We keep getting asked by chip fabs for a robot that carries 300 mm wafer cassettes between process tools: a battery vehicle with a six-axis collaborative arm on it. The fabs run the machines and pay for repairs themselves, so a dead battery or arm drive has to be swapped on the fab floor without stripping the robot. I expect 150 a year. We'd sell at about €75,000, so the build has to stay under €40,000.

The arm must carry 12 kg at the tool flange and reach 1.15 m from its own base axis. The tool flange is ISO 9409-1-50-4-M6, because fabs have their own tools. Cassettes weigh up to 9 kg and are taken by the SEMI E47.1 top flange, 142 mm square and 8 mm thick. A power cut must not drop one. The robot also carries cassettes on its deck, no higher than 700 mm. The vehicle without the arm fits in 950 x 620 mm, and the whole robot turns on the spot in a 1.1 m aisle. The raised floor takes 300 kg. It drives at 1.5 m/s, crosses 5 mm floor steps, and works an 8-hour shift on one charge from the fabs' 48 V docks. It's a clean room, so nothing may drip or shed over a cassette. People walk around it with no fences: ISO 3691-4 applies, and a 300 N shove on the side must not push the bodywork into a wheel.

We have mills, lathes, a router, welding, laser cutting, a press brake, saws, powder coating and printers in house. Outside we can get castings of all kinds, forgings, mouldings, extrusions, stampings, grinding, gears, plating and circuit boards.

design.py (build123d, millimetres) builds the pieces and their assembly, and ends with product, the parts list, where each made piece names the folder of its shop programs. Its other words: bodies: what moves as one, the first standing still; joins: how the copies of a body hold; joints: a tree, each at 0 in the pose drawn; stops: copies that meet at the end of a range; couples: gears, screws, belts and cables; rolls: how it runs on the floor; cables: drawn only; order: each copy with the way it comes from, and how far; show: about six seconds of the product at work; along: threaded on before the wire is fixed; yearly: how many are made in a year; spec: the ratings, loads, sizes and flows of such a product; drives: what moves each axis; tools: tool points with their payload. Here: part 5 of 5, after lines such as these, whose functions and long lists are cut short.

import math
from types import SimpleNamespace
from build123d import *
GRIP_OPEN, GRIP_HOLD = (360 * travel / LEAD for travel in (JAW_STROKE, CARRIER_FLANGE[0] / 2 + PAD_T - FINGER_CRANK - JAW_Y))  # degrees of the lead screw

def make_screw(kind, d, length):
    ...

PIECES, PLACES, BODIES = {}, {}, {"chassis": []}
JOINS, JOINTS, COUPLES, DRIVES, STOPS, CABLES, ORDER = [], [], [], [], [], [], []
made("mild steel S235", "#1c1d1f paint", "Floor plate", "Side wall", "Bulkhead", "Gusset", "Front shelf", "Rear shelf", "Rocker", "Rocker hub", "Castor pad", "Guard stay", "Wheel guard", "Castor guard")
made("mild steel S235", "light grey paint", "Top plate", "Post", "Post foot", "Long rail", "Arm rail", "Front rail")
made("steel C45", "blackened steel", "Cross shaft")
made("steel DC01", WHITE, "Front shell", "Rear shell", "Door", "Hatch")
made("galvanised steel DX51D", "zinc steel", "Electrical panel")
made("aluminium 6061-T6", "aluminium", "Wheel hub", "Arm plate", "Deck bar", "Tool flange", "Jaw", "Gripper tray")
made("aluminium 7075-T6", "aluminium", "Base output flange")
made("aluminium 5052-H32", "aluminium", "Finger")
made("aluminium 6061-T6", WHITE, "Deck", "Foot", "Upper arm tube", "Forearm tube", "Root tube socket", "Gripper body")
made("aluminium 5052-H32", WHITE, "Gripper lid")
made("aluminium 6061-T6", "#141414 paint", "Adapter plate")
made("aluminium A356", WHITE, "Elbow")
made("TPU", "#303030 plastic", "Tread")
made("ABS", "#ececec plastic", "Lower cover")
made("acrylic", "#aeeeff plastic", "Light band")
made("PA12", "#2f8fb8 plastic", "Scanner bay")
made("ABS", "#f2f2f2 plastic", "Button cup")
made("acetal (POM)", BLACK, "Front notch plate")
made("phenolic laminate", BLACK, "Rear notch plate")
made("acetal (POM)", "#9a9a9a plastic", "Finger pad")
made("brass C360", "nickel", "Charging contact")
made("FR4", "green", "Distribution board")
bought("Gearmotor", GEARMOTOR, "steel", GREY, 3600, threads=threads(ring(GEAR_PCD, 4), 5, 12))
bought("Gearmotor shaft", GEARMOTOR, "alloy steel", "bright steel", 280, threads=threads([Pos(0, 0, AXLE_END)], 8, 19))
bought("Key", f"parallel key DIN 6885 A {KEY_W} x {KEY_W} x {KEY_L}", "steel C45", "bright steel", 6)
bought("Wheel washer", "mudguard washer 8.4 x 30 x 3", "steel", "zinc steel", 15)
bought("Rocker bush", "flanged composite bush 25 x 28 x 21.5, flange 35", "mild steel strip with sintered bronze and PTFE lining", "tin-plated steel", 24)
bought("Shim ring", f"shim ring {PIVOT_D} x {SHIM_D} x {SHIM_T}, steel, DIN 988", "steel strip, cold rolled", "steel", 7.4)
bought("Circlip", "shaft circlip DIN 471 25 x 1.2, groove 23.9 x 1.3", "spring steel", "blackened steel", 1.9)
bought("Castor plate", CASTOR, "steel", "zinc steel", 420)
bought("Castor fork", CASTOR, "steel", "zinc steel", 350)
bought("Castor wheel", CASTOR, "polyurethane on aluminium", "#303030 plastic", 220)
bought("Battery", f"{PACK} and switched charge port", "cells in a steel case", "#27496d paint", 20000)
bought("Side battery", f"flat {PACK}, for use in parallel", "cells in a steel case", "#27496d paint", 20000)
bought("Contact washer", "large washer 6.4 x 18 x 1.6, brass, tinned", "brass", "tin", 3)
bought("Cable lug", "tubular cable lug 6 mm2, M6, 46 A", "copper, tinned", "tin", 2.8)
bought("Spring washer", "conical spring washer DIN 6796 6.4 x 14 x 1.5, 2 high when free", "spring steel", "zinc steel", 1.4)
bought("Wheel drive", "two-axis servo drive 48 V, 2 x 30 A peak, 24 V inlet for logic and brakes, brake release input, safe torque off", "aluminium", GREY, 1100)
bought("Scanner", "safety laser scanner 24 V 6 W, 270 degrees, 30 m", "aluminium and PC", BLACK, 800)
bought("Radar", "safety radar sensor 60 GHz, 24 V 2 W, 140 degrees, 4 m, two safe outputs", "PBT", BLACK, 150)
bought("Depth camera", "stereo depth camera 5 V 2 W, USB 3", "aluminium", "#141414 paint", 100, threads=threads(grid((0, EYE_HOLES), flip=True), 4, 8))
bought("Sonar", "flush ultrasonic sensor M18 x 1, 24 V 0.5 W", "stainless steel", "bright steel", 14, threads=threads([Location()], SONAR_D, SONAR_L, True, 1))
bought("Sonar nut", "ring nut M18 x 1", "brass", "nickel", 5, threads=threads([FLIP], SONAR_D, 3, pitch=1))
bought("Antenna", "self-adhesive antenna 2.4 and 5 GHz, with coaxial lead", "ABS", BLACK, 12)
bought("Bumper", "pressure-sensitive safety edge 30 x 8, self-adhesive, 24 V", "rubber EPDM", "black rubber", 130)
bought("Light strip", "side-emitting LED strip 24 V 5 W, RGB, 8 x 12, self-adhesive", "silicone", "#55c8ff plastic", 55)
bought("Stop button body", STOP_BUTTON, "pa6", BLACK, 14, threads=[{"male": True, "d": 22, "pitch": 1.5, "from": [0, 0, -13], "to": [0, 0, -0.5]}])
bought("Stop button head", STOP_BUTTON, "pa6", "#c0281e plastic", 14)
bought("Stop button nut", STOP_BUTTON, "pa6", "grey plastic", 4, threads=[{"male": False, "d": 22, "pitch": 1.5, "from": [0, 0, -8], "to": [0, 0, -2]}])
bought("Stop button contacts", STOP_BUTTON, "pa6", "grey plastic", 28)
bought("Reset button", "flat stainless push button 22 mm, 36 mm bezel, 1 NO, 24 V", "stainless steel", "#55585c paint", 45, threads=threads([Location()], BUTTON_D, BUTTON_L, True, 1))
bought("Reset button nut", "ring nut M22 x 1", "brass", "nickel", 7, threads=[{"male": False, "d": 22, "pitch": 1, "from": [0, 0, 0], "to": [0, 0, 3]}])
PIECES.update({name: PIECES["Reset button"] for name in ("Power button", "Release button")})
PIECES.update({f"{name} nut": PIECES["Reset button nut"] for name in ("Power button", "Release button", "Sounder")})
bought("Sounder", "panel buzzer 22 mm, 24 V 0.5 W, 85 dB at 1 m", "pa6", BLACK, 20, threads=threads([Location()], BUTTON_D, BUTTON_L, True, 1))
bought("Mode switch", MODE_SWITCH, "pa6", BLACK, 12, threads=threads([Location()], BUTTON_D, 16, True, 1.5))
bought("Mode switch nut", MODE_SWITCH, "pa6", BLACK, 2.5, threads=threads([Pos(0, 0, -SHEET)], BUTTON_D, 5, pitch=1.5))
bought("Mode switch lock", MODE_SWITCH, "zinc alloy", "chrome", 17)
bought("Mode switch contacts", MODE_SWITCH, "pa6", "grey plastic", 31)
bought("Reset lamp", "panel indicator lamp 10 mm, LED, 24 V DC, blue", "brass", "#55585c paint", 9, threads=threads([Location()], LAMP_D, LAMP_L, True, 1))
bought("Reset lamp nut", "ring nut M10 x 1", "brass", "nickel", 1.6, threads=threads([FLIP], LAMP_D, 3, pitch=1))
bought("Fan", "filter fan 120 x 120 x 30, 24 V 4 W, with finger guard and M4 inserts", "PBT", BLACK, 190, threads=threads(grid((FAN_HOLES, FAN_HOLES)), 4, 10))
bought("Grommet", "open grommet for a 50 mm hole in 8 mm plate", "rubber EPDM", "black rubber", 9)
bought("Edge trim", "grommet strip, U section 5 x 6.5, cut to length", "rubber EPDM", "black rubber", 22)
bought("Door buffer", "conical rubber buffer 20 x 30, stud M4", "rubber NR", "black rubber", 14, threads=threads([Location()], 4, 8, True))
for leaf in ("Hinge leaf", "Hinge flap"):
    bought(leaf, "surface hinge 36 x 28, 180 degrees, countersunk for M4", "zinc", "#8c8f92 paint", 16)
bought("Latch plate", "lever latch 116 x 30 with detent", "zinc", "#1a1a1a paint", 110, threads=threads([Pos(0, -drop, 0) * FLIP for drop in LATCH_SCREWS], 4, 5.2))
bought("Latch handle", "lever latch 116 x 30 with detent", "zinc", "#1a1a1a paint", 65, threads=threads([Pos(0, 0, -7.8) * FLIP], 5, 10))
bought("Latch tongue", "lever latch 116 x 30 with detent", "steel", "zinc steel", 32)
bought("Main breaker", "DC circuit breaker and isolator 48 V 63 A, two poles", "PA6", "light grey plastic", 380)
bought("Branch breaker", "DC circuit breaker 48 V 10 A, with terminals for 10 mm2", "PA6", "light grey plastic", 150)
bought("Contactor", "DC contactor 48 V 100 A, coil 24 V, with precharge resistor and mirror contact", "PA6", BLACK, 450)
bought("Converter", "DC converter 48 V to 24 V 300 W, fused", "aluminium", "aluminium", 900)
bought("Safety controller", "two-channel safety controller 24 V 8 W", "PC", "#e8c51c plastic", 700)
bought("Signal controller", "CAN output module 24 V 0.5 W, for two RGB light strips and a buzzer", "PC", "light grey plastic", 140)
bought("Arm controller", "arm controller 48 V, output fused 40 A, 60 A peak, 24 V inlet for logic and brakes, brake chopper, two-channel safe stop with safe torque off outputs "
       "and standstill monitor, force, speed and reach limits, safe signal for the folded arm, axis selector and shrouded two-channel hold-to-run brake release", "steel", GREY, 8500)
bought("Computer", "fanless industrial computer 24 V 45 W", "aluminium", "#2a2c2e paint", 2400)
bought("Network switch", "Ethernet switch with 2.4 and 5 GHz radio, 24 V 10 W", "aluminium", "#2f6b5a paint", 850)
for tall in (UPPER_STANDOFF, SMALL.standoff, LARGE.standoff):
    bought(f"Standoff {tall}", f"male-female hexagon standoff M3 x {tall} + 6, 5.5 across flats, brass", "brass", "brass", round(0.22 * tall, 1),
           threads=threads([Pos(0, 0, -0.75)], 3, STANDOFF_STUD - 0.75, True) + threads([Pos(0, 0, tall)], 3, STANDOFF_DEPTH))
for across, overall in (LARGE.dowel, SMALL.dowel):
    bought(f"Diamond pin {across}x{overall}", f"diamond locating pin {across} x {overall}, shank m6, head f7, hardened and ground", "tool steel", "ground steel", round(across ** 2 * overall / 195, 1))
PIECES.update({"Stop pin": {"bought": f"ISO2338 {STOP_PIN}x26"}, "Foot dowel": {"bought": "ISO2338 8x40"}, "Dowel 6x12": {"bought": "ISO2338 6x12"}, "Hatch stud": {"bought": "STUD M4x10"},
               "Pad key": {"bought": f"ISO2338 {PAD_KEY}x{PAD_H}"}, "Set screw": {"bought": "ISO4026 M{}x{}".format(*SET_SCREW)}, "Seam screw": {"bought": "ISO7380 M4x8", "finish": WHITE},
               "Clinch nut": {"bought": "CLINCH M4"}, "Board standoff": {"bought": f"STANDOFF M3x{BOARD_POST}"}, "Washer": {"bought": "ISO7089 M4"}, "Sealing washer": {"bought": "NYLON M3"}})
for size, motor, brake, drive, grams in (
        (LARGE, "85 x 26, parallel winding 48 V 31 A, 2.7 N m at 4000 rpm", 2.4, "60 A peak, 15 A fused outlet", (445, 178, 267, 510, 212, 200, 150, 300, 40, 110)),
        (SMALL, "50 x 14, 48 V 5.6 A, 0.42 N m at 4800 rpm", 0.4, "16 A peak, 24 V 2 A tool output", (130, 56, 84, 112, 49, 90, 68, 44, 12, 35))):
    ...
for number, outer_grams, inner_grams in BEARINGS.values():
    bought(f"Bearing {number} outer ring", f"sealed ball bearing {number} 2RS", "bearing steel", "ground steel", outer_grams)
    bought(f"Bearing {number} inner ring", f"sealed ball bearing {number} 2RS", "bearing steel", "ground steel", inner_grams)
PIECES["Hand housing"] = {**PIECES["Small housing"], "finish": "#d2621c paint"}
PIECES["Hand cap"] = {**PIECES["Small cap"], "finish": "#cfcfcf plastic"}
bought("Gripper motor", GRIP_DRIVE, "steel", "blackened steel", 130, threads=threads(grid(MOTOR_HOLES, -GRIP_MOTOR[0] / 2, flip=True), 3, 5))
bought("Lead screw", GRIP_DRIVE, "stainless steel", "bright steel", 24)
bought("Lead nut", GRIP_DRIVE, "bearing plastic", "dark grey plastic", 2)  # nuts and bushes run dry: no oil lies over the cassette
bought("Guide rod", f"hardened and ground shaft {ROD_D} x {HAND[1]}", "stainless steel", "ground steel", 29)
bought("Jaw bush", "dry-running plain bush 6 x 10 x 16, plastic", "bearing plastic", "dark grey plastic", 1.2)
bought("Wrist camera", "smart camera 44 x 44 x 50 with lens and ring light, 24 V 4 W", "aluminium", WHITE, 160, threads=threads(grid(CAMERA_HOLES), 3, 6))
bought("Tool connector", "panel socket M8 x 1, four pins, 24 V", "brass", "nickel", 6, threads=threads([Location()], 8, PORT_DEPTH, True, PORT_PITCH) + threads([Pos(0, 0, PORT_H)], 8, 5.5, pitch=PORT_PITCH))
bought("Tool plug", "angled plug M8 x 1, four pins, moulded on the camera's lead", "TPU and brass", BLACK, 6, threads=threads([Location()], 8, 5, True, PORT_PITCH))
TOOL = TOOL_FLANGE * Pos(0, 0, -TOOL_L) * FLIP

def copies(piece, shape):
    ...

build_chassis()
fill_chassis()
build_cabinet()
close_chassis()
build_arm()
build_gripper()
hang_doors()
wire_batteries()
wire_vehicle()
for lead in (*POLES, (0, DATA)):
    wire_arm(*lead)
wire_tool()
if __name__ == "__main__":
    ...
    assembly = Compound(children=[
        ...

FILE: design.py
        *copies("Cap screw M3x55", make_screw("Cap", 3, 55)),  # Cap screw M3x55
        *copies("Countersunk screw M6x16", make_screw("Countersunk", 6, 16)),  # Countersunk screw M6x16
        *copies("Countersunk screw M6x20", make_screw("Countersunk", 6, 20)),  # Countersunk screw M6x20
        *copies("Countersunk screw M3x10", make_screw("Countersunk", 3, 10)),  # Countersunk screw M3x10
        *copies("Countersunk screw M4x14", make_screw("Countersunk", 4, 14)),  # Countersunk screw M4x14
        *copies("Button screw M5x8", make_screw("Button", 5, 8)),  # Button screw M5x8
        *copies("Countersunk screw M4x10", make_screw("Countersunk", 4, 10)),  # Countersunk screw M4x10
    ])

product = {
    "name": "Mobile manipulator for wafer cassettes",
    "yearly": 150,
    "pieces": PIECES,
    "bodies": BODIES,
    "joins": JOINS,
    "joints": JOINTS,
    "stops": STOPS,
    "couples": COUPLES,
    "drives": DRIVES,
    "tools": [{"on": "Tool flange-1", "at": list(TOOL.position), "payload_kg": 12}],
    "rolls": {"along": [1, 0, 0], "wheels": [["left wheel", "Tread-1"], ["right wheel", "Tread-2"], ["front left castor", "Castor wheel-1"], ["rear left castor", "Castor wheel-2"],
                                            ["front right castor", "Castor wheel-3"], ["rear right castor", "Castor wheel-4"]]},
    # Supply rails
    #   48 V battery rail, 63 A: two packs in parallel, 80 Ah > main breaker > first contactor, branch breaker. The two rear contacts
    #   charge them at 40 A; the lower pack keeps the contacts dead until the navigation computer reports that the robot has docked.
    #   48 V drive rail, 63 A: first contactor > second contactor > wheel drive (2 x 30 A peak) and arm controller (60 A peak).
    #   Both rails run as a red and a black core of 10 mm2. The 10 A branch breaker guards the converter's cable of 2 x 1.5 mm2.
    #   48 V in the arm: a red core with round plugs and a black one with square plugs, 6 mm2 behind the controller's 40 A fuse as far as
    #   the elbow, then 1.5 mm2 behind the 15 A fuse on the elbow's board. The controller plans combined moves within these currents.
    #   24 V control rail, 12 A: converter > distribution board > nine fused outlets, each cable with both its leads: two fans, arm
    #   controller, wheel drive, navigation computer, vision computer, network switch, safety controller with scanners and radars,
    #   signal controller with light strips and sounder.
    #   A shift draws 430 W on average (285 for the 24 V rail, 90 for the arm's motors, 55 for travel): 8 hours on 90 % of 3840 Wh.
    # Batteries, switches and warnings
    #   Each pack counts its charge on its own shunt, and sends charge, temperatures and warnings by a green CAN lead to the navigation
    #   computer. The robot docks before the last 10 %; if it can't, it switches itself off at 5 %, which is left for releasing the brakes.
    #   Power button: the on/off input of both packs, by black leads. It wakes them; held for 2 s, it has the computers shut down
    #   before the packs open their outputs. The main breaker is the isolator for repairs.
    #   Mode switch: safety controller. Its key chooses automatic or service; in service nothing starts by itself.
    #   Light strips and sounder: signal controller, by black leads, at the word of the navigation computer. They warn for 2 s before a
    #   start and during travel, flash on the side of a turn, and show a fault in red, as ISO 3691-4 asks.
    # Motors, brakes and encoders
    #   Wheel motors: wheel drive, by one hybrid cable each with phases, brake and encoder.
    #   J1 to J6: the joint's own drive board. Phases and brake by their leads, both encoder readers soldered on it.
    #   The arm's green bus cable holds a CAN pair, the two wires of the safe stop, and a 24 V pair of 0.5 mm2, fused 4 A, for the boards'
    #   logic and the brakes. From J6's board it takes CAN and 24 V on to the gripper and to the camera.
    #   The brakes hold 384 and 64 N m at the joints, without the reducers' friction. The stretched arm with its payload takes up to 297 N m
    #   at the shoulder. Tilted out, 12 kg at the pads take 31 N m at the wrist, and a full 9 kg cassette centred 150 beyond them 36.
    #   Arm's brake release: on the arm controller, behind the left door. The safety controller allows it only with the key at service.
    #   While the shrouded button is held, the one brake chosen with the selector opens, and that motor's shorted windings damp the joint.
    #   Release button in the rear wall: safety controller. With the key at service it opens the wheels' brakes while it is held.
    # Sensors and stops
    #   Four stop buttons, four bumpers, two scanners, two radars, the reset button and its lamp: safety controller, by the yellow cables.
    #   The scanners watch 135 degrees ahead and astern; the radars watch 140 degrees of each flank, with fields that follow the task.
    #   A scanner or radar ramps wheels and arm to rest, and then opens both channels of safe torque off: at the wheel drive, and through
    #   the arm controller and the bus cable's two stop wires at all six joint drives, whose brakes close by their springs. If a speed
    #   leaves its monitored ramp, or standstill is not confirmed in 2 s, both contactors drop; after a button or bumper they always do.
    #   The joint drives' torque monitors stop the arm when it touches something. Controllers, encoders and gripper stay alive on the 24 V rail.
    #   Scanners: network switch. Depth cameras: vision computer. Wheel drive, signal controller and sonars: navigation computer.
    #   All by the green cables. Two antennas: network switch, by black coaxial leads.
    #   It travels with the arm over the deck, and stretches out with a load only when parked on a level floor. Its weight then holds
    #   477 N m against tipping, castors turned inward. With the arm out, the safety controller keeps the wheels' torque off and their
    #   brakes shut; with these open, it holds the arm stopped. The controllers ramp the base's swing to what the treads hold, and brake at under
    #   0.1 g with a cassette on the deck.
    # Plugs, ties, ducts and the slack that lets a cover be drawn off are not drawn
    "cables": CABLES,
    "order": ORDER,  # the joints' caps come off once more for the cables to be plugged in on top of the boards
    "show": [
        {"move": {"shoulder": -5, "elbow": 5}, "seconds": 0.3},  # folded for travel, behind the front bumper
        {"move": {"roll": 500}, "seconds": 1.2},
        {"move": {"base": -97, "shoulder": 4, "elbow": -14, "wrist 1": -47, "wrist 2": -25, "wrist 3": 90, "grip": GRIP_OPEN}, "seconds": 1.6},
        {"move": {"wrist 2": 0}, "seconds": 0.4},
        {"move": {"shoulder": 6, "elbow": -7, "wrist 1": -38}, "seconds": 0.5},
        {"move": {"grip": GRIP_HOLD}, "seconds": 0.6},
        {"move": {"shoulder": 4, "elbow": -14, "wrist 1": -47}, "seconds": 0.5},
        {"move": {"base": 0, "shoulder": -15, "elbow": 6, "wrist 1": -46, "wrist 3": 0}, "seconds": 1.8},
        {"move": {"shoulder": -12, "elbow": 16, "wrist 1": -33}, "seconds": 0.6},
        {"move": {"grip": GRIP_OPEN}, "seconds": 0.6},
        {"move": {"shoulder": -15, "elbow": 6, "wrist 1": -46}, "seconds": 0.4},
        {"move": {"shoulder": -5, "elbow": 5, "wrist 1": 0, "grip": 0}, "seconds": 1.4},
    ],
    "spec": {"grams": 259000, "volts": 48, "run_hours": 8},
}
